# Tethered underwater camera vehicle for lakes

**Who needs it, and why**
- Fishing clubs, jetty owners and schools want to look at a lake bed, a mooring or a hull without a diver.
- A small firm builds it to order, 50 a year, each for one customer, and repairs it itself.

**What it does**
- It is a small unmanned vehicle, steered from the surface through a tether.
- It moves ahead and astern, turns on the spot, dives and climbs. Sideways travel isn't needed.
- It films with its own light and sends the water temperature to the surface.

**Targets**
- Working depth 10 m, electrical parts to IP68.
- 0.3 m/s through still water, towing its tether.
- Payload of 0.1 kg, weighed in water.
- It floats level and rises by itself if power is lost, also with the payload.
- Carrying size, camera facing ahead: at most 450 mm wide, 550 mm long and 300 mm high.
- Mass in air at most 6 kg.
- It can be hauled in by the tether with a 100 N pull.
- It stands on hard ground without resting on the camera.
- A worn drive can be changed with hand tools.

**Must fit**
- Supply: a 12 V battery at the surface, 60 W for propulsion. The battery and the hand switches are a separate job.
- Camera: the customer's action camera in its dive housing, 73 mm wide. Its foot has two 3 mm fingers, 3.2 mm apart, for an M5 pivot screw. It is aimed by hand before the dive, from within 5° of level to straight down.

**Environment**
- Fresh water, weeds and knocks against stones; left in the sun between dives.

Processes and suppliers are open.

The designer's answer:

**What the water asks for**

Depth sets the first load: 10 m of water presses with 1 bar on anything that holds air. Speed sets the second. I take 0.06 m² of frontal area with a drag coefficient of 1, so at 0.3 m/s the vehicle drags 0.5 × 1000 × 0.09 × 0.06 = 2.7 N. If half of the 15 m tether, 13 mm thick, lies across the flow, it adds 45 × 0.0975 × 1.2 = 5.3 N. I need some 8 N ahead.

The third load is handling. One hand under the middle of a rail, with a jerk of three times the weight, gives 4.6 × 9.81 × 3 = 135 N.

**An open frame that floods**

A sealed hull would need a large opening lid and a window for a camera that already has its own housing. An open frame needs sealing only where air does a job. Fifty a year pays for no mould, so I build the frame from 21.3 × 2 mm PVC pressure pipe and stock socket fittings. It doesn't rust, and any pipe can be sawn again for a repair.

The rectangles are 260 × 350 mm between pipe centres and stand 185 mm apart. The handling load on a 175 mm span gives 135 × 175 / 4 = 5,900 N mm. The pipe's section modulus is 536 mm³, so the stress is 11 MPa. PVC carries some 50 MPa, and about half of that at 60 °C in the sun.

Each elbow has a 6 mm drain, and an open tee at the top of the bow lets the air out. Every joint is a taper socket, cramped home and pinned by one self-drilling 2.9 mm screw. The screw drills the blank pipe through the fitting's hole, so no hidden holes have to line up. In bearing it holds about 2.9 × 2 × 50 = 290 N.

**Staying upright and coming home**

Buoyancy goes high and weight goes low. Two sealed 56 mm drain pipes, 480 mm long over their caps, lie along the upper rails. Two 33.5 mm pipes below serve as skids and hold steel bars. Each float displaces about 1.2 litres and weighs about 0.3 kg, so the pair lifts 1.8 kg. A 43 mm pipe of the same length displaces only 0.7 litres. Even with its lighter walls, the pair would lose about 0.8 kg of lift. Leaving out all 0.74 kg of the ballast that keeps the vehicle upright wouldn't quite win that back.

The 2.2 mm float wall buckles at about 2E/(1−ν²) × (t/D)³ = 7,000 × (2.2/53.8)³ = 0.48 MPa, or 4.8 bar against 1.

The bars are 28.575 mm round, 83 mm long to port and 64 mm to starboard, at 5 g a millimetre. The port one is longer because a 6.35 mm stainless trim rod is tied to the starboard skid. PVC tube fillers hold the bars in place. Each vehicle is trimmed in a tank to 2.1 N of lift. The payload takes 0.98 N, so 1.1 N is left; a trim to 1.1 N would leave only 0.1 N, which a tuft of weed can use up.

To allow a new trim, each skid's bow closes with a turned acetal plug and an O-ring, held by two M3 screws through cap and tube. In the sun, 40 K of warming adds about 0.14 bar over 707 mm², or 10 N. With the skid on end, the bar, fillers and plug add 5 N, so I reckon with 15 N. The screws bear 2 × 3 × 1.35 × 50 = 400 N on the tube's wall.

**Three drives**

A fourth thruster would only add sideways travel, which nobody asks for. Two thrusters 337 mm apart drive and steer: opposed, they turn the vehicle with up to 6 × 0.337 = 2 N m. A third, upright behind the crossbar, dives and climbs.

Each is a sealed 12 V, 20 W bilge pump with its strainer and impeller cut away. Building a housing and shaft seal of my own would mean proving them at fifty a year; the pump brings both.

A 52 mm propeller giving 6 N needs 6^1.5 / √(2 × 1000 × 0.00212) = 7 W ideally, or 12 W at 60% efficiency. At 3,000 rpm that is 0.038 N m, and the motor gives 0.04 N m, with 0.07 for a moment. That leaves 5% on a guessed efficiency, so current and thrust have to be measured; an overloaded motor needs a propeller of less pitch. There is no gearing, and the motor's own two bronze bushes carry the shaft. An aluminium adapter, held on the 3.17 mm shaft by a set screw, drives the propeller by two flats. The propeller is printed in nylon powder, because its twisted blades would otherwise need a mould or five-axis milling.

A bent strip of 1.21 mm galvanised steel clamps each taped pump to the frame with two M5 bolts, 84 mm apart. Its ears stop 2 mm short of the seating plane, so the bolts keep squeezing the pump as the tape settles. Friction alone could fade, so a 5 mm tongue drops into a slot milled in the pump's outer shell and stops it from sliding or turning.

**What goes down the tether**

I could run six motor cores from the surface. With the same copper, about 0.6 mm² each, a motor loses 0.87 Ω × 1.7 A = 1.5 V. Instead, two 1.3 mm² supply cores (0.41 Ω) feed relays on board, and seven thin cores carry only coil current. One motor then loses 0.7 V and two lose 1.4 V, and the hand switches never break motor current. With all three running the loss is 2.1 V, worse than the plain way. That isn't rare: on a level run the empty vehicle's 2.1 N of lift has to be held down, which takes the third motor at least 2.1 / 6 = 35% of the time. I accept it to keep motor current out of the hand switches.

The relay board sits in a milled ABS box on the stern post, cast solid in polyurethane, so no open space is left for water. Beside two running ones, a jammed motor draws (12 − 0.41 × 3.4) / (2.1 + 0.41) = 4.2 A, and its self-resetting fuse trips from 3.5 A.

The side motors' leads are tied along the lower rails. An orange polyester cord, knotted round the stern post and its tee and hitched to the cables, comes taut before the cable does. It holds the post 34.5 mm above the lower rail's axis, so 100 N bends the post with 100 × 34.5 × 150.5 / 185 = 2,800 N mm, or 5 MPa. The stern rail bends more: with all 100 N on its tee, 100 × 260 / 4 = 6,500 N mm, or 12 MPa.

**Camera, light and floor**

The camera sits on a printed nylon collar on the lower bow rail. Two bought dive torches with their own cells lie by the floats, toed in 5.5° so that their beams cross 1.2 m ahead. No light cable needs a gland. A temperature probe is tied at the starboard bow, and a net floor of 10 mm pitch carries the payload. Two hook-and-loop straps through the net hold it under the floats' middle, since at the bow it would tip the vehicle.

Facing straight down, the lens frame hangs 9.5 mm below the skids, so four PVC feet stand the vehicle 15 mm higher. They are milled from 25 mm sheet and cemented under the skid tubes, which are masked there before painting. A jerk of 135 N against one foot loads its joint with 135 × 18 / 1,670 = 1.5 MPa; cured PVC cement bears some 6 MPa in lap shear. A hard knock from the side may turn a skid in its ties; it can be turned back by hand, but a stop against turning has still to be drawn.

**Building it**

The lower rectangle comes first, with the camera collar slid on before the fittings close the rail. Then come posts, uprights and crossbar, and the upper rectangle is drawn down on the three posts and two uprights at once. Net, thrusters, box, floats, skids, torches and camera follow. Ballast goes in last, from the bow.

**Check against the brief**

- Volume: met. No piece needs a mould of its own.
- Size: met, 399 × 494 × 279 mm against 450 × 550 × 300 mm; loops of cable and cord at the ends add about 15 mm to the length.
- Mass: 4.6 kg by estimate, under 6 kg; to be weighed after trimming.
- Depth and IP68: the floats' walls hold by calculation; the whole vehicle is to be tested at 1 bar. The pumps' lip seals are the weak point; if they leak, a pump rated for 10 m is needed.
- Speed: to be tested. The two thrusters give up to 12 N at standstill. With all three motors on, the tether's voltage loss slows them to about 0.89 of their speed, which leaves 12 × 0.89² = 9.5 N against 8 N, and moving ahead takes off more. If too little is left, propellers or supply cores must change.
- Motions: met. The vertical thruster sits 28 mm behind the floats' middle, so it will pitch the vehicle a few degrees.
- Supply: met, 12 V and 3 × 20 W. There is no speed control, only ahead, off and astern.
- Payload and rising: met near the surface, once trimmed: with the full payload 2.1 − 0.98 = 1.1 N is left. At 10 m it isn't shown, since the water squeezes the tether's foam: a tenth of its 0.4 litres over 10 m costs 0.04 × 9.81 = 0.4 N. A foam stiff enough has to be chosen, and rising from 10 m with the payload is to be tested. Empty, the vertical thruster has all 2.1 N to hold down.
- Floating level: met, once trimmed in the tank. A full payload lying at the bow, some 170 mm from the floats' middle, would tip it by some 4°, by estimate. Under its straps, even 20 mm off the middle, it tips it by 4 × 20 / 170 = 0.5°.
- Haul-in at 100 N: post and stern rail hold; the cord's hitches are to be tested.
- Camera fit and aim: met, from half a degree below level to past straight down.
- Standing clear of the camera: met on flat ground. Facing ahead, the camera mount's lower nut boss clears it by 15.4 mm; facing straight down, the feet leave 15 − 9.5 = 5.5 mm under the lens frame. Higher stones still reach it, so facing down it has to be kept off a stony bottom. To turn it more than 6° past straight down, the vehicle has to be lifted.
- Changing a drive: partly missed. Two bolts free the pump, but its leads end in resin and must be cut and joined with a sealed splice. A new pump also needs its slot milled, so spare pumps are stocked with the slot already cut. Each motor's leads still need an IP68 plug outside the box, to be tested at 1 bar. Its type, and a way for the leads that gives three of them room, have to be worked out; the model doesn't have them.
- Light and temperature: fitted; brightness and accuracy are to be tested.
- Fresh water, weeds, knocks and sun: partly open. Plastics, stainless steel and zinc suit the water, and the hot frame carries its 11 MPa against some 25 MPa. The propellers are bare: the model lacks guards against weeds and stones, and needs them.

Two more compromises are mine. A failed relay box is replaced whole, with tether and leads cut and spliced; that stays open until the tether has a plug too. The tether is 15 m long, since with 10 m the vehicle would work at full depth only straight below the boat. That costs 2.1 V with all motors on instead of 1.4 V, and the pull needed ahead is 8 N instead of 6 N. I keep the 1.3 mm² cores: 2 mm² would add 2 × 0.7 × 8.9 = 12 g of copper a metre, or 1.8 N over 15 m, to a tether that its foam only just floats. Whether the relays still pull in at the lower voltage is to be tested; if not, they need more sensitive coils.

design.py (build123d, millimetres) builds the pieces and their assembly, and ends with product, the parts list, where each made piece names the folder of its shop programs. Its other words: bodies: what moves as one, the first standing still; joins: how the copies of a body hold; joints: a tree, each at 0 in the pose drawn; holds_by: the pair that keeps a setting, or hand, or load; lifted: off the floor for this move; stops: copies that meet at the end of a range; cables: drawn only; order: each copy with the way it comes from, and how far; show: about six seconds of the product at work; yearly: how many are made in a year; spec: the ratings, loads, sizes and flows of such a product; drives: what moves each axis; tools: tool points with their payload; balances: it walks, flies, swims or balances. Part 1 of 3:

FILE: design.py
"""Lake Ranger ROV-01: a tethered underwater vehicle of PVC pipe. Bow toward -y, port toward +x."""
from math import acos, atan, atan2, cos, degrees, hypot, pi, radians, sin, tan

from build123d import *


# ---------------------------------------------------------------- sizes
# Frame: AS/NZS 1477 DN15 pipe and bought socket fittings, whose taper wedges the pipe. The fittings are drilled loose, in nests, and they and
# the pipes are painted with sockets and ends masked. The pipes' ends are blank: each joint is cramped home on the seating board, and a
# self-drilling screw is then run through the fitting's hole into the pipe, so no hidden hole has to meet another.
PIPE_D, PIPE_WALL = 21.3, 2
FITTING_D, ARM = 27, 32.5  # ARM: from a fitting's centre to each mouth
SOCKET_DEPTH, SOCKET_MOUTH_D, SOCKET_FLOOR_D = 19, 21.4, 21.1
THROAT_D, THROAT_INNER_D = 18.4, 18.1
SEAT = ARM - SOCKET_DEPTH  # from a fitting's centre to the end of its pipe
SCREW_AT, SCREW_SINK = 25, 0.3
# ISO 15482 ST2.9 x 13: the screws pin each pipe in its socket, and are loaded in shear
SCREW_D, SCREW_PITCH, SCREW_HEAD_D, SCREW_LENGTH, SCREW_POINT_D, SCREW_POINT = 2.9, 1.1, 5.5, 13, 2.3, 3.5
SCREW_HOLE_D, COUNTERSINK_D = 3.1, SCREW_HEAD_D + 2 * SCREW_SINK
DRAIN_D, DRAIN_ANGLE, DRAIN_DEPTH, SCREW_HOLE_DEPTH = 6, 18, 7, 5
VENT_D, VENT_X = 5, 24
HALF_WIDTH, HALF_LENGTH, POST_X = 4 * ARM, 175, 2 * ARM
LOW, MID, TOP = 35, 117, 220  # heights of the lower rails, the crossbar and the upper rails
OPEN_TEE_TILT = 12
PIPE_R, FITTING_R = PIPE_D / 2, FITTING_D / 2

# Floats (DN50 drain pipe) and skids (DN25 pressure pipe), with bought caps
HULL_BOW, HULL_STERN = -232, 248
FLOAT_D, FLOAT_WALL, FLOAT_RISE = 56, 2.2, 20  # FLOAT_RISE: degrees above the rail
FLOAT_CAP_D, FLOAT_CAP_LENGTH, FLOAT_CAP_FLOOR, FLOAT_CAP_EDGE = 60, 24, 3, 1.5
SKID_D, SKID_WALL = 33.5, 2
SKID_CAP_D, SKID_CAP_LENGTH, SKID_CAP_FLOOR, SKID_CAP_DOME = 39.4, 27, 7, 8
FOOT_WIDTH, FOOT_LENGTH, FOOT_Y, FOOT_EDGE = 20, 25, 185, 2  # the feet hold the skids' tape 15 above the floor, to clear the lens when it faces down
CEMENT_GAP, CAP_GAP, CAP_WEDGE, LEAD_IN = 0.1, 0.3, 0.1, 0.5  # between turned faces; over raw pipe; a skid cap's taper under it
TAPE_WIDTH, TAPE_THICK = 17, 0.3
FLOAT_X = HALF_WIDTH + (FITTING_R + FLOAT_D / 2) * cos(radians(FLOAT_RISE))
FLOAT_Z = TOP + (FITTING_R + FLOAT_D / 2) * sin(radians(FLOAT_RISE))
SKID_X = HALF_WIDTH + FITTING_R + SKID_D / 2
FLOAT_LENGTH = HULL_STERN - HULL_BOW - 2 * FLOAT_CAP_FLOOR
# A plug with an O-ring seals each skid's bow. Two M3 screws under the tape pass through cap and tube into the plug's neck, ahead of the ring:
# they bear on the tube's wall with 400 N, against 15 N of ballast and warm air, and come out again for a new trim.
PLUG_SEAT_D, PLUG_PLAY, PLUG_LENGTH, PLUG_FLANGE_D, PLUG_FLANGE = 30, 0.2, 21, 33, 2.5
PLUG_RING_BORE, PLUG_GROOVE_D, PLUG_GROOVE_Z, PLUG_SEAT_DEPTH, PLUG_LEAD = 26, 26.8, 15, 23, 1.5
PLUG_MOUTH_D, PLUG_MOUTH_DEPTH, PLUG_NECK = 30.8, 11, 10.5  # the wider mouth lets the ring pass the screws' holes
CAP_SCREW_D, CAP_SCREW_PITCH, CAP_SCREW_LENGTH, CAP_SCREW_HOLE_D, CAP_SCREW_Z, CAP_SCREW_ANGLES = 3, 0.5, 10, 3.2, 7, (45, 135)
CAP_TAP_DEPTH, CAP_DRILL_DEPTH = 7, 8.5
PULLER_D, PULLER_PITCH, PULLER_DEPTH, PULLER_DRILL_DEPTH = 5, 0.8, 8, 10.5  # an M5 bolt draws the plug
SKID_SEAT = SKID_CAP_FLOOR + PLUG_FLANGE  # from a bow cap's crown to the end of its tube
SKID_LENGTH = HULL_STERN - HULL_BOW - SKID_SEAT - SKID_CAP_FLOOR  # the stern end is cemented home on its cap's floor
# The ballast lies aft of the middle against torches and camera, and is heavier to port against the trim rod. The finished vehicle is
# tried in a tank, and bars (5 g a mm) and fillers are cut until it floats level with 2.1 N of lift: it still rises with its payload.
BALLAST_D, BALLAST_LENGTHS = 28.575, (83, 64)  # 1 1/8 inch bar, port and starboard
FILLER_D, FILLER_WALL, STERN_FILLER = 28.575, 1.6, 156  # 1 1/8 inch tube
FILLER_PLAY = 1.5  # behind the plug, so that it always seats on its flange
FILLER_LENGTHS = [SKID_LENGTH - PLUG_LENGTH - FILLER_PLAY - STERN_FILLER - length for length in BALLAST_LENGTHS]
BUNG_FLANGE_D, BUNG_FLANGE, BUNG_FLANGE_EDGE = 33, 2.5, 2
BUNG_SLEEVE_D, BUNG_SLEEVE = 20, 24
BUNG_THREAD, BUNG_PITCH, BUNG_SHANK, BUNG_RELIEF_D, BUNG_RELIEF = 12, 1.75, 28, 9.4, 3
BUNG_HEAD_D, BUNG_HEAD, BUNG_TAB, BUNG_TAB_THICK, BUNG_EYE_D = 18, 3, 7, 4, 3
RUBBER_THICK, RUBBER_GAP = 1.5, 1.2  # sealing washers, free and squeezed
ROD_D, ROD_BOW, ROD_STERN, ROD_LEAN = 6.35, -204, 104, 35
ROD_HOOK_R, ROD_HOOK_ANGLE, ROD_HOOK_TIP, ROD_HOOK_RISE = 14, 160, 22, 40
MESH_PITCH, MESH_STRAND, MESH_CELLS, MESH_NOTCH = 10, 1.2, (22, 35), (2, 3)
MESH_LAP, MESH_LAP_SHIFT, SEAM_TIE_Y = (60, 70), 4, (-150, -70, 0, 70, 120)  # a second width laps over these strands, and is tied to the last
MESH_Z = LOW - FITTING_R - MESH_STRAND
STRAP_REACH, STRAP_Y, STRAP_WIDTH, STRAP_THICK = 40, (-10, 30), 8, 1.5  # two straps through the net hold the payload under the floats' middle

# Thruster: a bought, factory-sealed bilge pump with its strainer and impeller cut away, which is changed as a whole when it wears.
# z runs along the shaft from the middle of the saddle toward the propeller.
CAP_D, CAP_FACE, CAP_RIM, CAP_EDGE = 58, -51, -18, 1
CAP_FLOOR, CAP_ROOM_D, CAP_SEAT_D, CAP_SHOULDER, CAP_PIP_D = -48.5, 47, 50, -30, 6
FLUTES, FLUTE_D, FLUTE_R, FLUTE_LENGTH = 48, 3.2, 29.7, 9
OUTLET_D, OUTLET_Z, BOOT_D, BOOT_LENGTH = 8, -44, 10, 8
NOSE_D, NOSE_END, NOSE_ROUND = 39.4, 25, 6
SHELL_D, SHELL_END, SHELL_STEP, SHELL_STEP_ANGLE, SHELL_EDGE = 47, 15, 2, 115, 1
SHELL_BORE, SHELL_SEAT, SHELL_LIP, SHELL_MOUTH = 43, -12, 11, 41.5
WRAP_D, WRAP_END, WRAP_SQUEEZE = 50, 9, 0.35
ORING_BORE, ORING_CORD, ORING_LEAD, GROOVE_D, GROOVE_Z, GROOVE_WIDTH = 46.5, 2, 1.5, 46.8, -26, 2.65
MOTOR_D, MOTOR_FRONT, MOTOR_BACK, MOTOR_WALL = 35.8, 15, -42, 1.2  # a 555-size can, which its front boss centres on the seals
BOSS_D, BOSS_FRONT, BOSS_BACK = 13, 17.5, -45.5
MAGNET_BORE, MAGNET_ARC, STACK_D, STACK_Z, STACK_SLOTS = 24.6, 130, 23.8, (-24, 5), 5
COMMUTATOR_D, COMMUTATOR_Z, BUSH_D, BUSH_LENGTH, TERMINAL_Y = 8, (-37, -30), 8, 4, 12
SHAFT_D, SHAFT_END, SHAFT_FLAT, SHAFT_FLAT_LENGTH = 3.17, 37, 1.2, 9
PEG_D, PEG_LENGTH, PEG_X = 2.5, 2, 12.5  # moulded in the housing, they take the motor's torque
SEAL_D, SEAL_WIDTH, SEAL_FLOOR, SEAL_GRIP, SHAFT_HOLE_D = 9, 3, 19, 0.35, 4  # SEAL_GRIP: a free lip's bore under the shaft
SEAL_SQUEEZE, BOOT_SQUEEZE, LEAD_HOLE_D = 0.1, 0.8, 2  # the rubber stands so far over its seat on each side, and closes on the leads
ADAPTER_Z, ADAPTER_D, ADAPTER_COLLAR, ADAPTER_SHANK_D, ADAPTER_LENGTH = 27, 9, 11, 6.35, 32
ADAPTER_BORE, ADAPTER_BORE_DEPTH, ADAPTER_DRILL, ADAPTER_DRILL_DEPTH = 3.2, 10.5, 3, 11.2
SET_SCREW_D, SET_SCREW_LENGTH, SET_SCREW_Z = 2.5, 3, 5.5
DOG_LENGTH, DOG_FLATS, DOG_PLAY, PROP_BOLT, PROP_TAP_DEPTH, PROP_DRILL_DEPTH = 5, 4.7, 0.5, 3, 8, 11
HUB_Z = ADAPTER_Z + ADAPTER_LENGTH - DOG_LENGTH
HUB_D, HUB_END_D, HUB_LENGTH, BLADES, PROP_PITCH = 10, 8.5, 18, 3, 42
# radius, chord, thickness, and how far the trailing edge lies behind the blade's line
BLADE = [(2, 13.5, 2, 2), (6, 17, 1.9, 2.5), (10, 19, 1.8, 3), (14, 18.5, 1.6, 3), (18, 15.5, 1.5, 3), (22, 11, 1.3, 3), (26, 3.5, 1.1, 3)]
SADDLE_THICK, SADDLE_WIDTH, SADDLE_LENGTH, SADDLE_BEND, SADDLE_CORNER = 1.21, 24, 106, 10, 9
# The ears stand clear of the frame, so all that the bolts pull goes into the pump, about 150 N, and the nuts can follow the tape as it settles.
SADDLE_DRAW = 2
# A tongue on the flattened crown is folded down into a slot in the pump's outer shell, and stops the pump ahead, astern and against turning.
# The slot lies under the saddle, past the tape's edge, and ends short of the sealed housing.
CROWN_FLAT, CROWN_ANGLE, TONGUE_WIDTH, TONGUE_RELIEF, TONGUE_CLEAR = 6, 23, 5, 3, 1  # TONGUE_CLEAR: from the pump's nose
SHELL_SLOT_Z, SHELL_SLOT_LENGTH, SHELL_SLOT_WIDTH, SHELL_SLOT_DEPTH = 11, 7, 2, 3.1
BOLT_PITCH, BOLT_D, BOLT_LENGTH, BOLT_HOLE_D, WASHER_THICK = 84, 5, 40, 5.5, 1
THRUSTER_X, THRUSTER_Y = HALF_WIDTH + FITTING_R + WRAP_D / 2, PIPE_R + WRAP_D / 2
OUTLET_LEAN = 15  # the side outlets point down and inboard

# Stern box: x across, y up, z from its back toward the lid. It is cast solid with silicone-free polyurethane, which bonds to the scuffed and
# degreased walls, the glands, the cables' sheaths and the lid: 3 mm of it at least cover every live part, and it blocks the tether's open end.
BOX_WIDTH, BOX_HEIGHT, BOX_DEPTH, BOX_CORNER, BOX_EDGE, LID_THICK = 54, 83, 28, 2.5, 1.5, 3
BOX_Z, BOX_TURN, BOX_SHIFT = 137.5, 28, 5
ROOM_WIDTH, ROOM_HEIGHT, ROOM_CORNER, BOX_FLOOR = 48, 71, 5, 3
SPIGOT, SPIGOT_PLAY, SPIGOT_CHAMFER = 3.3, 0.2, 0.3
LEDGE_Z, WELL_HEIGHT = 8.5, 65
LID_SCREW_X, LID_SCREW_Y = 22.5, 37.5
LID_SCREW_D, LID_SCREW_LENGTH, LID_HOLE_D, LID_PILOT_D, LID_PILOT_DEPTH = 2.5, 12, 2.7, 1.9, 10.5
LID_COUNTERSINK_D = 2 * (LID_SCREW_D + SCREW_SINK)
GLAND_Z, TOP_GLAND, BOTTOM_GLAND, GLAND_PITCH, GLAND_THREAD, TOP_GLAND_BORE = 15, 12, 16, 1.5, 8, 6.5
GLAND_HOLE_DEPTH, SHEATH_IN = (BOX_HEIGHT - WELL_HEIGHT) / 2, 5  # SHEATH_IN: how far the tether's sheath runs on past its gland into the resin
INSERT_D, INSERT_LENGTH, INSERT_RING, INSERT_AT, INSERT_SQUEEZE = 10.2, 8, 3, 14, 0.4
BOARD_PLAY, BOARD_THICK, BOARD_NOTCH = 0.3, 1.6, 8.5  # a notch at each end passes the gland, and lets the resin run under the board
BOARD_WIDTH, BOARD_HEIGHT, BOARD_CORNER = ROOM_WIDTH - 2 * BOARD_PLAY, ROOM_HEIGHT - 2 * BOARD_PLAY, ROOM_CORNER - BOARD_PLAY
RELAY_SIZE, RELAY_X, RELAY_PITCH = (10, 20, 10.7), 17.65, 20.9  # three down each side leave the middle to plugs and wires
# JST VH side-entry sockets and plugs, from the row of pins toward the wires
VH_PITCH, VH_POST, VH_WAFER, VH_LOCK_END, VH_POST_END, VH_PLUG_END = 3.96, 1.14, (4, 7.2), 13.4, 14.9, 20.5
VH_POST_Z, VH_PLUG_HEIGHT, VH_HEIGHT, VH_BARB, CRIMP_DEPTH, VH_TAIL, VH_HOLE_D = 3.8, 7.3, 8.5, 0.4, 4, 3.2, 1.7
PH_POLES, PH_PITCH, PH_SOCKET, PH_WALL, PH_HEIGHT, PH_GRIP = 7, 2, (15.9, 4.5, 6), 0.6, 8, 0.05  # JST PH top-entry socket and plug
SUPPLY_AT, MOTORS_AT, COILS_AT = (0, 4), (0, 0), (8.3, 14)  # on the board

# Torch: y runs from the lens to the tail
TORCH_AT, TORCH_TOE, TORCH_DIP = (118.6, -226, 248.5), 5.5, 3
HEAD_D, HEAD_LENGTH, HEAD_WALL, REFLECTOR_END = 42, 30, 2.5, 16
GRIP_WIDTH, GRIP_HEIGHT, TORCH_LENGTH, SHOULDER_END = 21, 35, 140, 46
CELL_D, CELL_LENGTH, CELL_START = 14.3, 50.3, 35
LEVER_Y, LEVER_Z, LEVER_LENGTH, LEVER_ANGLES = 40, 22, 22, (10, 170)
DETENT_D, DETENT_AT, DETENT_DEPTH = 1.4, 3.2, 1

# Camera: from its tilt axis, y aft and z up; the mount has the usual 3 mm fingers and M5 screw
PIVOT_Y, PIVOT_Z, CAMERA_TILT = -30, -9, 8  # from the lower bow rail
TILT_RANGE = (-7.5, 194.5)  # until the door, or the lens frame, meets the mount
FINGER_R, FINGER, FINGER_SLOT, MIDDLE_FINGER, MOUNT_ARM = 7.5, 3, 3.2, 2.7, 11
MOUNT_WIDTH = 3 * FINGER + 2 * FINGER_SLOT
MOUNT_SLOT = (MOUNT_WIDTH - MIDDLE_FINGER) / 2 - FINGER
COLLAR_D, COLLAR_SLIT, LUG_REACH, LUG_THICK, CLAMP_AT, CLAMP_LEAN = 28, 1.5, 23.5, 5.5, 16.5, 20
NUT_BOSS_D, NUT_BOSS, NUT_POCKET, NUT_ROOM = 13, 6.2, 8.4, 4.9
CATCH_WIDTH, CATCH_THICK, CATCH_BARB, CATCH_SLIT = 3, 1.2, 0.65, 0.6  # two catches keep each nut in its pocket
CASE_WIDTH, CASE_HEIGHT, CASE_FOOT, CASE_CORNER, CASE_WALL = 73, 49, 10, 7, 3
CASE_FRONT, CASE_BACK, DOOR_BACK = -13, 10, 16
CASE_MIDDLE = CASE_FOOT + CASE_HEIGHT / 2
LENS_X, LENS_Z, LENS_D, PORT_WIDTH, PORT_HEIGHT, PORT_FRONT, BEZEL = 12, 31, 27, 40, 37, -18, 2.5
BUTTON_X = -20
CAMERA_CELL, CAMERA_CELL_X, CAMERA_BOARD = (29, 11, 32), -14, (56, 1, 36)
PROBE_D, PROBE_TOP, PROBE_TIP = 7.5, (-77, -205, 48), (-63, -233, 27)
PROBE_CABLE_D, PROBE_CABLE_Z, PROBE_SLEEVE_END = 3.5, 51.3, -102

# Ties and wiring
TIE_WIDTH, TIE_THICK, TIE_HEAD, TIE_PAIR = 3.6, 1, 5, 5.2
FLOAT_TIE_Y, SKID_TIE_Y, TORCH_TIE_Y, BAND_Y, ROD_TIE_Y = (-122, 136), 134, -150, -200, (-70, -165)
BOX_TIE_Z, GLAND_TIE_Z, SIDE_MESH_TIE_Y = (112, 152), 186, (-50, 60)
BOW_MESH_TIE_X, STERN_MESH_TIE_X, RED_TIE_X, WHITE_TIE_X = (106.5, 83.5, -92.6), 85, (91, 46, -46, -91), -56
LEAD_TIE_Y, PROBE_TIE_X, BAND_WIDTH, BAND_THICK = (48, 115), -97.4, 7, 1.2
PROBE_LEAD_TIE_Y, PROBE_LEAD_ANGLE, PAIR_TIE_AT = -40, 135, 16  # PAIR_TIE_AT: along the leads, from their bend under the pump
LEAD_D, LEAD_APART, LEAD_R, SIDE_LEAD_ANGLE, STERN_LEAD_ANGLE = 2.2, 1.4, 13.2, 65, 35  # LEAD_APART: from the middle of a pair
SLACK_X, SLACK_PITCH, SLACK_R, TEE_TIE_X = 77, 9, 14, 25
TETHER_D, WRAP_TURNS, BLUE_CABLE_D, CORD_D = 13, 34, 6.4, 2
SEIZING_AT, HITCH_R = 38, 6.2  # the bundle is tied so far ahead of its wrap
BLUE_STRAND, CORD_STRAND, PROBE_STRAND = (1.5, 0, BLUE_CABLE_D / 2), (-2.2, 2, CORD_D / 2), (-3.2, -1.5, PROBE_CABLE_D / 2)  # as they lie under that tie
SUPPLY_CORE_D, COIL_CORE_D = 2.2, 0.9  # 16 AWG, the most that a VH contact takes, and 0.14 mm2, with thin-wall insulation

PORT, STARBOARD = SIDES = (1, -1)
BOW, STERN = ENDS = (-1, 1)
ON_BASE = (Align.CENTER, Align.CENTER, Align.MIN)
UP, DOWN = Vector(0, 0, 1), Vector(0, 0, -1)


# ---------------------------------------------------------------- helpers
def polar(r, angle):
    return r * cos(radians(angle)), r * sin(radians(angle))


def half_section(*points, rounds=None, plane=Plane.XZ):
    """A section to revolve, through (radius, height) points; rounds gives the radius at some of them, by number."""
    with BuildSketch() as section:
        with BuildLine():
            Polyline(*points, close=True)
        make_face()
        for number, radius in (rounds or {}).items():
            fillet(section.vertices().sort_by_distance((*points[number], 0))[0], radius)
    return plane * section.sketch


def sleeve(outside, bore, start, end):
    with BuildPart() as part:
        with BuildSketch(Plane.XY.offset(start)):
            Circle(outside / 2)
            Circle(bore / 2, mode=Mode.SUBTRACT)
        extrude(amount=end - start)
    return part.part


def place(origin, z, x):
    return Plane(origin, x_dir=x, z_dir=z).location


# ---------------------------------------------------------------- frame
SOCKET = [(THROAT_INNER_D / 2, 0), (THROAT_D / 2, SEAT), (SOCKET_FLOOR_D / 2, SEAT), (SOCKET_MOUTH_D / 2, ARM - LEAD_IN), (SOCKET_MOUTH_D / 2 + LEAD_IN, ARM)]
# screw holes as (point on the surface, outward direction)
TEE_SCREWS = [((x, -FITTING_R, z), (0, -1, 0)) for x, z in ((-SCREW_AT, 0), (SCREW_AT, 0), (0, SCREW_AT))]
CROSS_TEE_SCREWS = [((-SCREW_AT, 0, -FITTING_R), (0, 0, -1)), ((SCREW_AT, 0, -FITTING_R), (0, 0, -1)), ((FITTING_R, 0, SCREW_AT), (1, 0, 0))]
ELBOW_SCREWS = [((SCREW_AT, -FITTING_R, 0), (0, -1, 0)), ((-FITTING_R, SCREW_AT, 0), (-1, 0, 0))]
DRAIN_WAY = (*polar(1, 270 - DRAIN_ANGLE), 0)
DRAIN = (tuple(Vector(DRAIN_WAY) * FITTING_R), DRAIN_WAY)


def radial(r, angle, z):
    """A hole's place on a round face about z."""
    return (*polar(r, angle), z), (*polar(1, angle), 0)


def hole_planes(holes):
    return [Plane(at, z_dir=way) for at, way in holes]


def tee_body():
    with BuildPart() as body:
        Cylinder(FITTING_R, 2 * ARM, rotation=(0, 90, 0))
        Cylinder(FITTING_R - 0.1, ARM, align=ON_BASE)
    return body.part


def tee_socket(way):
    with BuildPart() as socket:
        revolve(half_section((0, 0), *SOCKET, (0, ARM)), Axis.Z)
    return place((0, 0, 0), way, (0, 1, 0)) * socket.part


def stock_tee():
    with BuildPart() as tee:
        add(tee_body())
        for way in ((1, 0, 0), (-1, 0, 0), (0, 0, 1)):
            add(tee_socket(way), mode=Mode.SUBTRACT)
    return tee.part


def make_tee(screws=TEE_SCREWS):
    with BuildPart() as tee:
        add(stock_tee())
        with Locations(*hole_planes(screws)):
            CounterSinkHole(SCREW_HOLE_D / 2, COUNTERSINK_D / 2, depth=SCREW_HOLE_DEPTH, counter_sink_angle=90)
    return tee.part


def make_cross_tee():
    return make_tee(CROSS_TEE_SCREWS)


MITRE = Plane((0, 0, 0), z_dir=(1, -1, 0))


def elbow_leg(outline):
    """The leg along x, with its half of the ball at the corner, up to the mitre."""
    ball = outline[0][0]
    with BuildPart() as leg:
        with BuildSketch():
            with BuildLine():
                RadiusArc((-ball, 0), (0, ball), ball)
                Polyline(*[(x, r) for r, x in outline], (ARM, 0), (-ball, 0))
            make_face()
        revolve(axis=Axis.X)
        split(bisect_by=MITRE)
    return leg.part


ELBOW_OUTSIDE = [(FITTING_R, 0), (FITTING_R, ARM)]


def stock_elbow():
    with BuildPart() as elbow:
        add(elbow_leg(ELBOW_OUTSIDE))
        add(elbow_leg(SOCKET), mode=Mode.SUBTRACT)
        mirror(about=MITRE)
    return elbow.part


def make_elbow():
    with BuildPart() as elbow:
        add(stock_elbow())
        with Locations(*hole_planes(ELBOW_SCREWS)):
            CounterSinkHole(SCREW_HOLE_D / 2, COUNTERSINK_D / 2, depth=SCREW_HOLE_DEPTH, counter_sink_angle=90)
        with Locations(*hole_planes([DRAIN])):
            Hole(DRAIN_D / 2, depth=DRAIN_DEPTH)
    return elbow.part


def pipe_plan(span, cross_holes=()):
    """Length and cross holes (height, angle, diameter) of a pipe between two fittings that stand span apart."""
    return span - 2 * SEAT, [(at - SEAT, angle, d) for at, angle, d in cross_holes]


PIPES = {
    "side rail": pipe_plan(HALF_LENGTH),
    "end rail": pipe_plan(HALF_WIDTH),
    "post": pipe_plan(TOP - LOW),
    "nipple": pipe_plan(POST_X),
    "lower upright": pipe_plan(MID - LOW, [(MID - LOW - BOLT_PITCH / 2, 0, BOLT_HOLE_D)]),
    "upper upright": pipe_plan(TOP - MID, [(BOLT_PITCH / 2, 0, BOLT_HOLE_D)]),
    "crossbar": pipe_plan(2 * HALF_WIDTH, [(HALF_WIDTH + s * x, 90, d) for s in SIDES for x, d in ((BOLT_PITCH / 2, BOLT_HOLE_D), (VENT_X, VENT_D))]),
}


def pipe(length, holes):
    with BuildPart() as part:
        add(sleeve(PIPE_D, PIPE_D - 2 * PIPE_WALL, 0, length))
        for z, angle, d in holes:
            with Locations(*hole_planes([radial(PIPE_R, angle, z)])):
                Hole(d / 2)
    return part.part


def make_side_rail():
    return pipe(*PIPES["side rail"])


def make_end_rail():
    return pipe(*PIPES["end rail"])


def make_post():
    return pipe(*PIPES["post"])


def make_nipple():
    return pipe(*PIPES["nipple"])


def make_lower_upright():
    return pipe(*PIPES["lower upright"])


def make_upper_upright():
    return pipe(*PIPES["upper upright"])


def make_crossbar():
    return pipe(*PIPES["crossbar"])


def make_floor_mesh():
    """Two widths of extruded net, lapped along a seam, trimmed to the frame and notched round the camera mount."""
    across, along = MESH_CELLS
    opening, (notch_x, notch_y) = MESH_PITCH - MESH_STRAND, (n * MESH_PITCH for n in MESH_NOTCH)
    with BuildSketch() as rim:
        Rectangle(across * MESH_PITCH + MESH_STRAND, along * MESH_PITCH + MESH_STRAND)
        with Locations((0, -HALF_LENGTH)):
            Rectangle(notch_x - MESH_STRAND, 2 * notch_y - MESH_STRAND, mode=Mode.SUBTRACT)
    strands = sorted([(k - across / 2) * MESH_PITCH for k in range(across + 1)] + [x + MESH_LAP_SHIFT for x in MESH_LAP])  # the lap lies in one plane
    rows = [(k - (along - 1) / 2) * MESH_PITCH for k in range(along)]
    cells = [Pos((a + b) / 2, y) * Wire.make_rect(b - a - MESH_STRAND, opening) for a, b in zip(strands, strands[1:]) for y in rows if abs(a + b) > notch_x or y > notch_y - HALF_LENGTH]
    with BuildPart() as mesh:
        add(Solid.extrude(Face(rim.face().outer_wire(), cells), UP * MESH_STRAND), clean=False)
    return mesh.part


# ---------------------------------------------------------------- floats and skids
def make_float_tube():
    return sleeve(FLOAT_D, FLOAT_D - 2 * FLOAT_WALL, 0, FLOAT_LENGTH)


def cap_holes(outside, start=0.0):
    """The places of the cap's screws on a face of that diameter; start: where the tube ends."""
    return [radial(outside / 2, angle, start + CAP_SCREW_Z) for angle in CAP_SCREW_ANGLES]


def make_skid_tube():
    r, bore, seat, mouth = SKID_D / 2, SKID_D / 2 - SKID_WALL, PLUG_SEAT_D / 2, PLUG_MOUTH_D / 2
    with BuildPart() as tube:  # the bow end is bored for the plug and drilled for its screws
        revolve(half_section((mouth + PLUG_PLAY, 0), (r, 0), (r, SKID_LENGTH), (bore, SKID_LENGTH), (bore, PLUG_SEAT_DEPTH), (seat, PLUG_SEAT_DEPTH),
                             (seat, PLUG_MOUTH_DEPTH + PLUG_LEAD), (mouth, PLUG_MOUTH_DEPTH), (mouth, LEAD_IN)), Axis.Z)
        with Locations(*hole_planes(cap_holes(SKID_D))):
            Hole(CAP_SCREW_HOLE_D / 2, depth=SCREW_HOLE_DEPTH)
    return tube.part


def make_skid_foot():
    """From the skid's axis, z up and y along it; the hollow top is cemented to the tube."""
    with BuildPart() as foot:
        Box(FOOT_WIDTH, FOOT_LENGTH, LOW, align=(Align.CENTER, Align.CENTER, Align.MAX))
        chamfer(foot.edges().group_by(Axis.Z)[0], FOOT_EDGE)
        Cylinder((SKID_D + CEMENT_GAP) / 2, FOOT_LENGTH + 2, rotation=(90, 0, 0), mode=Mode.SUBTRACT)
    return foot.part


def pipe_cap(outside, tube, length, floor, edge, taper=()):
    r, bore = outside / 2, (tube + CAP_GAP) / 2
    with BuildPart() as cap:
        revolve(half_section((0, 0), (r, 0), (r, length), (bore + LEAD_IN, length), (bore, length - LEAD_IN), *(taper or [(bore, floor)]), (0, floor), rounds={1: edge}), Axis.Z)
    return cap.part


def make_float_cap():
    return pipe_cap(FLOAT_CAP_D, FLOAT_D, FLOAT_CAP_LENGTH, FLOAT_CAP_FLOOR, FLOAT_CAP_EDGE)


def make_bung_cap():
    with BuildPart() as cap:
        add(make_float_cap())
        Hole(BUNG_SLEEVE_D / 2, depth=FLOAT_CAP_LENGTH)
    return cap.part


def make_skid_cap():
    return pipe_cap(SKID_CAP_D, SKID_D, SKID_CAP_LENGTH, SKID_CAP_FLOOR, SKID_CAP_DOME, [((SKID_D - CAP_WEDGE) / 2, z) for z in (SKID_SEAT, SKID_CAP_FLOOR)])


def make_skid_bow_cap():
    with BuildPart() as cap:
        add(make_skid_cap())
        with Locations(*hole_planes(cap_holes(SKID_CAP_D, SKID_SEAT))):  # under the tape
            CounterSinkHole(CAP_SCREW_HOLE_D / 2, COUNTERSINK_D / 2, depth=SCREW_HOLE_DEPTH, counter_sink_angle=90)
    return cap.part


PLUG_NECK_D = PLUG_MOUTH_D - PLUG_PLAY


def make_skid_plug():
    r, neck, flange = (PLUG_SEAT_D - PLUG_PLAY) / 2, PLUG_NECK_D / 2, PLUG_FLANGE_D / 2
    with BuildPart() as plug:
        revolve(half_section((0, -PLUG_FLANGE), (flange, -PLUG_FLANGE), (flange, 0), (neck, 0), (neck, PLUG_NECK), (r, PLUG_NECK + PLUG_LEAD),
                             (r, PLUG_LENGTH - LEAD_IN), (r - LEAD_IN, PLUG_LENGTH), (0, PLUG_LENGTH)), Axis.Z)
        with Locations(*hole_planes(cap_holes(PLUG_NECK_D))):
            Hole(CAP_SCREW_D / 2, depth=CAP_TAP_DEPTH)
            Hole((CAP_SCREW_D - CAP_SCREW_PITCH) / 2, depth=CAP_DRILL_DEPTH)
        add(sleeve(PLUG_SEAT_D, PLUG_GROOVE_D, PLUG_GROOVE_Z, PLUG_GROOVE_Z + GROOVE_WIDTH), mode=Mode.SUBTRACT)
        with Locations(Plane((0, 0, -PLUG_FLANGE), z_dir=DOWN)):
            Hole(PULLER_D / 2, depth=PULLER_DEPTH)
            Hole((PULLER_D - PULLER_PITCH) / 2, depth=PULLER_DRILL_DEPTH)
    return plug.part


def make_bung_socket():
    r, flange, bore = (BUNG_SLEEVE_D - CEMENT_GAP) / 2, BUNG_FLANGE_D / 2, BUNG_THREAD / 2
    with BuildPart() as socket:
        revolve(half_section((bore, -BUNG_FLANGE), (flange, -BUNG_FLANGE), (flange, 0), (r, 0), (r, BUNG_SLEEVE - LEAD_IN), (r - LEAD_IN, BUNG_SLEEVE), (bore, BUNG_SLEEVE), rounds={1: BUNG_FLANGE_EDGE}), Axis.Z)
    return socket.part


def make_bung():
    r, neck, head, top = BUNG_THREAD / 2, BUNG_RELIEF_D / 2, BUNG_HEAD_D / 2, -BUNG_HEAD - BUNG_TAB
    with BuildPart() as bung:
        revolve(half_section((0, top), (head, top), (head, 0), (neck, 0), (neck, BUNG_RELIEF), (r, BUNG_RELIEF), (r, BUNG_SHANK - 1), (r - 1, BUNG_SHANK), (0, BUNG_SHANK), rounds={1: 4}), Axis.Z)
        with Locations(*[(s * (BUNG_TAB_THICK / 2 + head), 0, top) for s in SIDES]):
            Box(BUNG_HEAD_D, BUNG_HEAD_D, BUNG_TAB, align=ON_BASE, mode=Mode.SUBTRACT)
        with Locations(Plane.YZ.shift_origin((0, 0, top + BUNG_TAB / 2))):
            Hole(BUNG_EYE_D / 2)
    return bung.part


def make_bung_washer():
    """Stretched over the thread, it stays centred on the bung's neck."""
    return sleeve(BUNG_HEAD_D, BUNG_RELIEF_D, 0, RUBBER_THICK)


def ballast_bar(length):
    with BuildPart() as bar:
        Cylinder(BALLAST_D / 2, length, align=ON_BASE)
    return bar.part


def make_port_ballast():
    return ballast_bar(BALLAST_LENGTHS[0])


def make_starboard_ballast():
    return ballast_bar(BALLAST_LENGTHS[1])


def filler(length):
    """Fills the skid ahead of the bar or behind it, so that the ballast keeps its place."""
    return sleeve(FILLER_D, FILLER_D - 2 * FILLER_WALL, 0, length)


def make_port_filler():
    return filler(FILLER_LENGTHS[0])


def make_starboard_filler():
    return filler(FILLER_LENGTHS[1])


def make_stern_filler():
    return filler(STERN_FILLER)


def make_trim_rod():
    with BuildPart() as rod:
        with BuildLine():
            shank = Line((0, 0), (ROD_STERN - ROD_BOW, 0))
            hook = JernArc(shank @ 1, shank % 1, ROD_HOOK_R, ROD_HOOK_ANGLE)
            PolarLine(hook @ 1, ROD_HOOK_TIP, ROD_HOOK_ANGLE)
        with BuildSketch(Plane.YZ):
            Circle(ROD_D / 2)
        sweep()
    return rod.part


def tape_band(on_d):
    return sleeve(on_d + 2 * TAPE_THICK, on_d, 0, TAPE_WIDTH)


# ---------------------------------------------------------------- thruster
FLUTE_ANGLES = [360 * k / FLUTES for k in range(2, FLUTES - 1)]  # none at the outlet


def make_pump_cap():
    r, seat, room = CAP_D / 2, CAP_SEAT_D / 2, CAP_ROOM_D / 2
    with BuildPart() as cap:
        revolve(half_section((0, CAP_FACE), (r, CAP_FACE), (r, CAP_RIM), (seat + LEAD_IN, CAP_RIM), (seat, CAP_RIM - ORING_LEAD), (seat, CAP_SHOULDER), (room, CAP_SHOULDER), (room, CAP_FLOOR), (0, CAP_FLOOR), rounds={1: CAP_EDGE}), Axis.Z)
        with Locations((0, 0, CAP_FLOOR)):  # holds the motor in its seat
            Cylinder(CAP_PIP_D / 2, BOSS_BACK - CAP_FLOOR, align=ON_BASE)
        with BuildSketch(Plane.XY.offset(CAP_FACE)):
            with Locations(*[polar(FLUTE_R, angle) for angle in FLUTE_ANGLES]):
                Circle(FLUTE_D / 2)
        extrude(amount=FLUTE_LENGTH, mode=Mode.SUBTRACT)
        with Locations(Plane((r, 0, OUTLET_Z), z_dir=(1, 0, 0))):
            Hole(OUTLET_D / 2, depth=8)
    return cap.part


def make_motor_housing():
    nose, step, flange = NOSE_D / 2, SHELL_BORE / 2, CAP_SEAT_D / 2
    bore, boss, seal, hole = MOTOR_D / 2, BOSS_D / 2, SEAL_D / 2, SHAFT_HOLE_D / 2
    outside = [(seal, NOSE_END), (nose, NOSE_END), (nose, SHELL_SEAT), (step, SHELL_SEAT), (step, CAP_RIM), (flange, CAP_RIM), (flange, CAP_SHOULDER + LEAD_IN), (flange - LEAD_IN, CAP_SHOULDER)]
    inside = [(bore + LEAD_IN, CAP_SHOULDER), (bore, CAP_SHOULDER + LEAD_IN), (bore, MOTOR_FRONT), (boss, MOTOR_FRONT), (boss, BOSS_FRONT), (hole, BOSS_FRONT), (hole, SEAL_FLOOR), (seal, SEAL_FLOOR)]
    with BuildPart() as housing:
        revolve(half_section(*outside, *inside, rounds={1: NOSE_ROUND}), Axis.Z)
        add(sleeve(CAP_SEAT_D + 1, GROOVE_D, GROOVE_Z, GROOVE_Z + GROOVE_WIDTH), mode=Mode.SUBTRACT)
        with Locations(*[(s * PEG_X, 0, MOTOR_FRONT - PEG_LENGTH) for s in SIDES]):
            Cylinder(PEG_D / 2, PEG_LENGTH, align=ON_BASE)
    return housing.part


def make_pump_shell():
    """The white outer shell, whose stepped rim stands out of the tape; x points to the saddle's crown."""
    r, bore, lip = SHELL_D / 2, SHELL_BORE / 2, SHELL_MOUTH / 2
    with BuildPart() as shell:
        revolve(half_section((lip, SHELL_END), (r, SHELL_END), (r, CAP_RIM), (bore + LEAD_IN, CAP_RIM), (bore, CAP_RIM + LEAD_IN), (bore, SHELL_LIP), (lip, SHELL_LIP), rounds={1: SHELL_EDGE}), Axis.Z)
        with Locations((0, 0, SHELL_END)):
            Box(SHELL_D, SHELL_D, SHELL_STEP, rotation=(0, 0, SHELL_STEP_ANGLE), align=(Align.MIN, Align.MIN, Align.MAX), mode=Mode.SUBTRACT)
        with BuildSketch(Plane.YZ.offset(r)):  # for the saddle's tongue
            with Locations((0, SHELL_SLOT_Z)):
                SlotOverall(SHELL_SLOT_LENGTH, SHELL_SLOT_WIDTH)
        extrude(amount=-SHELL_SLOT_DEPTH, mode=Mode.SUBTRACT)
    return shell.part


def make_grip_wrap():
    return sleeve(WRAP_D + 2 * WRAP_SQUEEZE, SHELL_D, CAP_RIM, WRAP_END)


def make_lead_boot():
    plug = OUTLET_D / 2 + BOOT_SQUEEZE
    with BuildPart() as boot:
        revolve(half_section((0, CAP_ROOM_D / 2), (plug - LEAD_IN, CAP_ROOM_D / 2), (plug, CAP_ROOM_D / 2 + 1), (plug, CAP_D / 2), (BOOT_D / 2, CAP_D / 2), (OUTLET_D / 2, CAP_D / 2 + BOOT_LENGTH), (0, CAP_D / 2 + BOOT_LENGTH)), Axis.Z)
        with Locations(*[(0, s * LEAD_APART, CAP_D / 2) for s in SIDES]):
            Hole(LEAD_HOLE_D / 2)
    return boot.part


def make_lip_seal():
    r, lip = SEAL_D / 2 + SEAL_SQUEEZE, (SHAFT_D - SEAL_GRIP) / 2
    outline = [(r, 0), (r, SEAL_WIDTH), (r - 0.9, SEAL_WIDTH), (r - 0.9, 1), (lip + 1.3, 1), (lip + 1.1, SEAL_WIDTH - 0.3), (lip + 0.4, SEAL_WIDTH - 0.3), (lip, SEAL_WIDTH - 1), (lip + 0.6, 0)]
    with BuildPart() as seal:  # two lips with grease between them
        for start in (0, SEAL_WIDTH):
            revolve(half_section(*[(x, start + z) for x, z in outline]), Axis.Z)
    return seal.part


CAN_BORE, END_PLATE_Z = MOTOR_D - 2 * MOTOR_WALL, MOTOR_BACK + 3
BUSH_Z = (BOSS_FRONT - BUSH_LENGTH, END_PLATE_Z - BUSH_LENGTH)


def make_motor_can():
    r, inner, floor = MOTOR_D / 2, CAN_BORE / 2, MOTOR_FRONT - MOTOR_WALL
    with BuildPart() as can:
        revolve(half_section((r, MOTOR_BACK), (r, MOTOR_FRONT), (BOSS_D / 2, MOTOR_FRONT), (BOSS_D / 2, BOSS_FRONT), (BUSH_D / 2, BOSS_FRONT), (BUSH_D / 2, floor), (inner, floor), (inner, MOTOR_BACK), rounds={1: 1.5}), Axis.Z)
        with Locations(*[(s * PEG_X, 0, MOTOR_FRONT) for s in SIDES]):
            Hole(PEG_D / 2, depth=PEG_LENGTH)
    return can.part


def make_motor_magnet():
    with BuildPart() as magnet:
        revolve(half_section((MAGNET_BORE / 2, STACK_Z[0] - 2), (CAN_BORE / 2, STACK_Z[0] - 2), (CAN_BORE / 2, STACK_Z[1] + 2), (MAGNET_BORE / 2, STACK_Z[1] + 2)), Axis.Z, MAGNET_ARC)
    return magnet.part


def make_motor_end_plate():
    r, pocket = CAN_BORE / 2, BUSH_Z[1]
    with BuildPart() as plate:
        revolve(half_section((0, BOSS_BACK), (BOSS_D / 2, BOSS_BACK), (BOSS_D / 2, MOTOR_BACK), (r, MOTOR_BACK), (r, END_PLATE_Z), (BUSH_D / 2, END_PLATE_Z), (BUSH_D / 2, pocket), (2, pocket), (2, pocket - 2), (0, pocket - 2)), Axis.Z)
        with Locations(*[(0, s * TERMINAL_Y, MOTOR_BACK) for s in SIDES]):
            Box(3, 0.5, 8, mode=Mode.SUBTRACT)
    return plate.part


def make_motor_brush():
    """Carbon brush on its leaf spring, whose foot is the solder tag."""
    z = sum(COMMUTATOR_Z) / 2
    with BuildPart() as brush:
        with Locations((0, TERMINAL_Y, OUTLET_Z - 2)):
            Box(3, 0.5, z + 2 - (OUTLET_Z - 2), align=ON_BASE)
        with Locations((0, COMMUTATOR_D / 2, z)):
            Box(3, TERMINAL_Y - COMMUTATOR_D / 2, 4, align=(Align.CENTER, Align.MIN, Align.CENTER))
    return brush.part


def make_motor_bush():
    return sleeve(BUSH_D, SHAFT_D + 0.04, 0, BUSH_LENGTH)


def armature_stack():
    with BuildPart() as stack:
        with BuildSketch(Plane.XY.offset(STACK_Z[0])):
            Circle(STACK_D / 2)
            with PolarLocations(7.4, STACK_SLOTS):
                Circle(3.2, mode=Mode.SUBTRACT)
            with PolarLocations(STACK_D / 2, STACK_SLOTS):
                Rectangle(4, 1.6, mode=Mode.SUBTRACT)
        extrude(amount=STACK_Z[1] - STACK_Z[0])
    return stack.part


def make_armature():
    """Shaft with its flat, the laminations, and a stack of shims against each bush."""
    with BuildPart() as armature:
        with Locations((0, 0, BUSH_Z[1] - 1)):
            Cylinder(SHAFT_D / 2, SHAFT_END - BUSH_Z[1] + 1, align=ON_BASE)
        add(armature_stack())
        with Locations((0, 0, BUSH_Z[0] - 1), (0, 0, END_PLATE_Z + 1)):
            Cylinder(3, 1.8)
        with Locations((SHAFT_FLAT, 0, SHAFT_END)):
            Box(SHAFT_D, SHAFT_D, SHAFT_FLAT_LENGTH, align=(Align.MIN, Align.CENTER, Align.MAX), mode=Mode.SUBTRACT)
    return armature.part


def make_armature_winding():
    r, low, high, bar = 10.4, STACK_Z[0] - 4, STACK_Z[1] + 4, COMMUTATOR_D / 2
    with BuildPart() as winding:
        revolve(half_section((SHAFT_D / 2, COMMUTATOR_Z[0]), (bar, COMMUTATOR_Z[0]), (bar, low), (r, low), (r, high), (SHAFT_D / 2, high), rounds={3: 3, 4: 3}), Axis.Z)
        add(armature_stack(), mode=Mode.SUBTRACT)
    return winding.part


def make_adapter():
    r, shank, bore, drill = ADAPTER_D / 2, ADAPTER_SHANK_D / 2, ADAPTER_BORE / 2, ADAPTER_DRILL / 2
    with BuildPart() as adapter:
        revolve(half_section((bore + 0.3, 0), (r, 0), (r, ADAPTER_COLLAR), (shank, ADAPTER_COLLAR + r - shank), (shank, ADAPTER_LENGTH - 0.3), (shank - 0.3, ADAPTER_LENGTH), (0, ADAPTER_LENGTH), (0, ADAPTER_DRILL_DEPTH + 0.6 * drill), (drill, ADAPTER_DRILL_DEPTH),
                             (drill, ADAPTER_BORE_DEPTH), (bore, ADAPTER_BORE_DEPTH), (bore, 0.3)), Axis.Z)
        with Locations((0, 0, ADAPTER_LENGTH)):
            Hole(PROP_BOLT / 2, depth=PROP_TAP_DEPTH)
            Hole((PROP_BOLT - 0.5) / 2, depth=PROP_DRILL_DEPTH)
        with Locations(*[(s * (DOG_FLATS / 2 + 1), 0, ADAPTER_LENGTH - DOG_LENGTH) for s in SIDES]):
            Box(2, ADAPTER_D, DOG_LENGTH, align=ON_BASE, mode=Mode.SUBTRACT)
        with Locations(Plane((r, 0, SET_SCREW_Z), z_dir=(1, 0, 0))):
            Hole(SET_SCREW_D / 2, depth=r)
    return adapter.part


def blade():
    """Left-handed, with a straight trailing edge at the hub's end."""
    with BuildPart() as part:
        for r, chord, thick, behind in BLADE:
            slope = degrees(atan(PROP_PITCH / (2 * pi * r)))
            ahead, drop = polar(chord / 2, slope)
            with BuildSketch(Plane.YZ.offset(r)):
                with Locations((ahead - behind, HUB_LENGTH - 1.2 - drop)):
                    SlotOverall(chord, thick, rotation=-slope)
        loft()
    return part.part


def make_propeller():
    with BuildPart() as propeller:
        revolve(half_section((0, 0), (HUB_D / 2, 0), (HUB_D / 2, HUB_LENGTH / 2), (HUB_END_D / 2, HUB_LENGTH), (0, HUB_LENGTH)), Axis.Z)
        with PolarLocations(0, BLADES):
            add(blade())
        Hole((PROP_BOLT + DOG_PLAY) / 2)
        with BuildSketch():
            Circle((ADAPTER_SHANK_D + DOG_PLAY) / 2)
            Rectangle(DOG_FLATS + DOG_PLAY, HUB_D, mode=Mode.INTERSECT)
        extrude(amount=DOG_LENGTH, mode=Mode.SUBTRACT)
    return propeller.part

# from the crown: a short straight into the arch, the crown's height over the seat, and the straight of a leg
CROWN_RUN = ((WRAP_D / 2 - SADDLE_BEND) * sin(radians(CROWN_ANGLE)) - CROWN_FLAT / 2) / cos(radians(CROWN_ANGLE))
CROWN_Z = WRAP_D / 2 + SADDLE_BEND + (WRAP_D / 2 - SADDLE_BEND) * cos(radians(CROWN_ANGLE)) + CROWN_RUN * sin(radians(CROWN_ANGLE))
SADDLE_LEG = WRAP_D / 2 - SADDLE_DRAW - SADDLE_THICK - SADDLE_BEND
TONGUE_Y, TONGUE_TIP = SHELL_SLOT_Z - SADDLE_THICK / 2, (WRAP_D + NOSE_D) / 2 + TONGUE_CLEAR
RELIEF_X, RELIEF_Y = (TONGUE_WIDTH + TONGUE_RELIEF) / 2, TONGUE_Y - 1.5 * SADDLE_THICK  # the centre of a relief's round end


def make_saddle():
    """z runs from the frame's face, on which the pump lies, to the crown; y toward the propeller."""
    t, ear = SADDLE_THICK, SADDLE_LENGTH / 2
    with BuildPart() as saddle:
        with BuildSketch(Plane.XZ):
            with BuildLine():
                for out in (0, t):
                    edge = Line((0, CROWN_Z + out), (CROWN_FLAT / 2, CROWN_Z + out))
                    for radius, angle, run in ((SADDLE_BEND + out, -CROWN_ANGLE, CROWN_RUN), (WRAP_D / 2 + out, CROWN_ANGLE - 90, SADDLE_LEG), (SADDLE_BEND + t - out, 90, ear - WRAP_D / 2 - t - SADDLE_BEND)):
                        bend = JernArc(edge @ 1, edge % 1, radius, angle)
                        edge = Line(bend @ 1, bend @ 1 + (bend % 1) * run)
                Line((ear, SADDLE_DRAW), (ear, SADDLE_DRAW + t))
                mirror(about=Plane.YZ)
            make_face()
        extrude(amount=SADDLE_WIDTH / 2, both=True)
        fillet([e for e in saddle.edges().filter_by(Axis.Z) if abs(e.center().X) > ear - 1], SADDLE_CORNER)
        with GridLocations(BOLT_PITCH, 0, 2, 1):
            Hole(BOLT_HOLE_D / 2)
        with BuildSketch():  # a relief on each side frees the tongue
            with Locations((0, RELIEF_Y)):
                Rectangle(2 * RELIEF_X + TONGUE_RELIEF, SADDLE_WIDTH / 2, align=(Align.CENTER, Align.MIN))
                with GridLocations(2 * RELIEF_X, 0, 2, 1):
                    Circle(TONGUE_RELIEF / 2)
        extrude(amount=CROWN_Z + t, mode=Mode.SUBTRACT)
        tongue = [(0, CROWN_Z), (TONGUE_Y, CROWN_Z), (TONGUE_Y, TONGUE_TIP), (TONGUE_Y + t, TONGUE_TIP), (TONGUE_Y + t, CROWN_Z + t), (0, CROWN_Z + t)]
        extrude(half_section(*tongue, rounds={1: t, 4: 2 * t}, plane=Plane.YZ), TONGUE_WIDTH / 2, both=True)
    return saddle.part


# ---------------------------------------------------------------- stern box
LID_SCREWS = [(s * LID_SCREW_X, e * LID_SCREW_Y) for s in SIDES for e in ENDS]
RELAYS = [(s * RELAY_X, s * row * RELAY_PITCH) for s in SIDES[::-1] for row in (-1, 0, 1)]  # K1 to K3 down one side, K4 to K6 up the other
SOCKETS = [Pos(*at, BOARD_THICK) * Rot(0, 0, angle) for at, angle in ((SUPPLY_AT, 0), (MOTORS_AT, 180), (COILS_AT, 90))]
GLANDS = [((0, BOX_HEIGHT / 2, GLAND_Z), (0, 1, 0), TOP_GLAND), ((0, -BOX_HEIGHT / 2, GLAND_Z), (0, -1, 0), BOTTOM_GLAND)]


def box_room(top):
    """The room for the board, and a well under it between two ledges."""
    with BuildPart() as room:
        with BuildSketch(Plane.XY.offset(LEDGE_Z)):
            RectangleRounded(ROOM_WIDTH, ROOM_HEIGHT, ROOM_CORNER)
        extrude(amount=top - LEDGE_Z)
        with BuildSketch(Plane.XY.offset(BOX_FLOOR)):
            RectangleRounded(ROOM_WIDTH, WELL_HEIGHT, ROOM_CORNER)
        extrude(amount=LEDGE_Z - BOX_FLOOR)
    return room.part


def make_stern_box():
    with BuildPart() as box:
        with BuildSketch():
            RectangleRounded(BOX_WIDTH, BOX_HEIGHT, BOX_CORNER)
        extrude(amount=BOX_DEPTH)
        fillet(box.edges().group_by(Axis.Z)[0], BOX_EDGE)
        add(box_room(BOX_DEPTH), mode=Mode.SUBTRACT)
        with Locations(*[(x, y, BOX_DEPTH) for x, y in LID_SCREWS]):
            Hole(LID_PILOT_D / 2, depth=LID_PILOT_DEPTH)
        for at, way, thread in GLANDS:
            with Locations(Plane(at, z_dir=way)):
                Hole(thread / 2, depth=GLAND_HOLE_DEPTH)
    return box.part


def make_box_lid():
    with BuildPart() as lid:
        with BuildSketch():
            RectangleRounded(BOX_WIDTH, BOX_HEIGHT, BOX_CORNER)
        extrude(amount=LID_THICK)
        with BuildSketch():
            RectangleRounded(ROOM_WIDTH - 2 * SPIGOT_PLAY, ROOM_HEIGHT - 2 * SPIGOT_PLAY, ROOM_CORNER - SPIGOT_PLAY)
        extrude(amount=-SPIGOT)
        chamfer(lid.edges().group_by(Axis.Z)[0], SPIGOT_CHAMFER)
        with Locations(*[(x, y, LID_THICK) for x, y in LID_SCREWS]):
            CounterSinkHole(LID_HOLE_D / 2, LID_COUNTERSINK_D / 2, counter_sink_angle=90)
    return lid.part


def board_blank():
    with BuildPart() as board:
        with BuildSketch():
            RectangleRounded(BOARD_WIDTH, BOARD_HEIGHT, BOARD_CORNER)
            with GridLocations(0, BOARD_HEIGHT, 1, 2):
                Circle(BOARD_NOTCH, mode=Mode.SUBTRACT)
        extrude(amount=BOARD_THICK)
    return board.part


def make_relay_board():
    with BuildPart() as board:
        add(board_blank())
        for at, poles in zip(SOCKETS, (2, 6)):
            with Locations(at), GridLocations(VH_PITCH, 0, poles, 1):
                Hole(VH_HOLE_D / 2)
    return board.part


def block(width, y0, y1, z0, z1):
    with BuildPart() as part:
        with Locations((0, (y0 + y1) / 2, z0)):
            Box(width, y1 - y0, z1 - z0, align=ON_BASE)
    return part.part


def vh_socket(poles):
    """Posts in a wafer, under a wall that keys the plug and locks it."""
    wall = VH_PLUG_HEIGHT
    with BuildPart() as socket:
        add(block(poles * VH_PITCH, *VH_WAFER, 0, VH_HEIGHT))
        with BuildSketch(Plane.YZ):
            Polygon((VH_WAFER[1], wall), (VH_LOCK_END - 1.5, wall), (VH_LOCK_END - 1.5, wall - VH_BARB), (VH_LOCK_END, wall), (VH_LOCK_END, VH_HEIGHT), (VH_WAFER[1], VH_HEIGHT), align=None)
        extrude(amount=poles * VH_PITCH / 2 - 1, both=True)
        with GridLocations(VH_PITCH, 0, poles, 1):
            add(block(VH_POST, 0, VH_POST_END, VH_POST_Z - VH_POST / 2, VH_POST_Z + VH_POST / 2))
            add(block(VH_POST, -VH_POST / 2, VH_POST / 2, -VH_TAIL, VH_POST_Z + VH_POST / 2))
    return socket.part


def vh_plug(poles):
    with BuildPart() as plug:
        add(block(poles * VH_PITCH, VH_WAFER[1], VH_PLUG_END, 0, VH_PLUG_HEIGHT))
        add(vh_socket(poles), mode=Mode.SUBTRACT)
        with Locations(Plane((0, VH_PLUG_END, VH_POST_Z), x_dir=(1, 0, 0), z_dir=(0, 1, 0))):
            with GridLocations(VH_PITCH, 0, poles, 1):
                Hole(LEAD_D / 2 + 0.1, depth=CRIMP_DEPTH)
    return plug.part


def make_coil_plug():
    length, width, height = PH_SOCKET
    with BuildPart() as plug:
        with Locations((0, 0, 1.5)):
            Box(length - 2 * PH_WALL + PH_GRIP, width - 2 * PH_WALL, PH_HEIGHT - 1.5, align=ON_BASE)
        add(block(4 * PH_PITCH, 0, width / 2, height / 2, PH_HEIGHT))  # the key
        with Locations((0, 0, PH_HEIGHT)):
            with GridLocations(PH_PITCH, 0, PH_POLES, 1):
                Hole(COIL_CORE_D / 2 + 0.1, depth=CRIMP_DEPTH)
    return plug.part


def make_coil_socket():
    length, width, height = PH_SOCKET
    with BuildPart() as socket:
        Box(*PH_SOCKET, align=ON_BASE)
        with Locations((0, 0, 1.5)):
            Box(length - 2 * PH_WALL, width - 2 * PH_WALL, height, align=ON_BASE, mode=Mode.SUBTRACT)
        add(block(4 * PH_PITCH, 0, width, height / 2, height), mode=Mode.SUBTRACT)
    return socket.part


def make_potting():
    """Poured round board, plugs and wires; the lid's spigot is bedded in it before it sets."""
    on_board = Pos(0, 0, LEDGE_Z)
    with BuildPart() as resin:
        add(box_room(BOX_DEPTH - SPIGOT))
        for at, way, thread in GLANDS:
            with Locations(Plane(at, z_dir=-Vector(way))):
                Cylinder(thread / 2, GLAND_HOLE_DEPTH, align=ON_BASE)
        add(on_board * board_blank(), mode=Mode.SUBTRACT)
        with Locations(*[(x, y, LEDGE_Z + BOARD_THICK) for x, y in RELAYS]):
            Box(*RELAY_SIZE, align=ON_BASE, mode=Mode.SUBTRACT)
        for at, pair in zip(SOCKETS, ([vh_socket(2), vh_plug(2)], [vh_socket(6), vh_plug(6)], [make_coil_socket(), make_coil_plug()])):
            add([on_board * at * half for half in pair], mode=Mode.SUBTRACT)
        for at, way, thread in GLANDS:
            with Locations(Plane(at, z_dir=way)):
                Hole(thread / 2, depth=GLAND_THREAD - RUBBER_GAP)
    return resin.part


INSERT_HOLES = [polar(INSERT_RING, angle) for angle in (180, -120, 120, 60, -60, 0)]  # for pins 1 to 6


def make_gland_insert():
    with BuildPart() as insert:
        Cylinder(INSERT_D / 2 + INSERT_SQUEEZE, INSERT_LENGTH, align=ON_BASE)
        with Locations(*INSERT_HOLES):
            Hole(LEAD_HOLE_D / 2)
    return insert.part


def gland_washer(thread):
    return sleeve(thread + 4, thread, -RUBBER_THICK, 0)


def gland(thread, flats, nut, height, bore):
    with BuildPart() as part:
        revolve(half_section((bore / 2, -GLAND_THREAD), (thread / 2, -GLAND_THREAD), (thread / 2, 5.5), (nut / 2, 5.5), (nut / 2, height), (bore / 2, height), rounds={4: 4.5}), Axis.Z)
        with BuildSketch():
            RegularPolygon(flats / 2, 6, major_radius=False)
            Circle(bore / 2, mode=Mode.SUBTRACT)
        extrude(amount=3.5)
        with BuildSketch(Plane.XY.offset(5.5)):
            Circle(nut)
            RegularPolygon(flats / 2, 6, major_radius=False, mode=Mode.SUBTRACT)
        extrude(amount=7, mode=Mode.SUBTRACT)
    return part.part


# ---------------------------------------------------------------- torch (a bought unit)
HEAD_BORE = HEAD_D - 2 * HEAD_WALL
CELL_Z = CELL_D / 2 + 0.2


def along_y(*points, rounds=None):
    return half_section(*points, rounds=rounds, plane=Plane.XY)
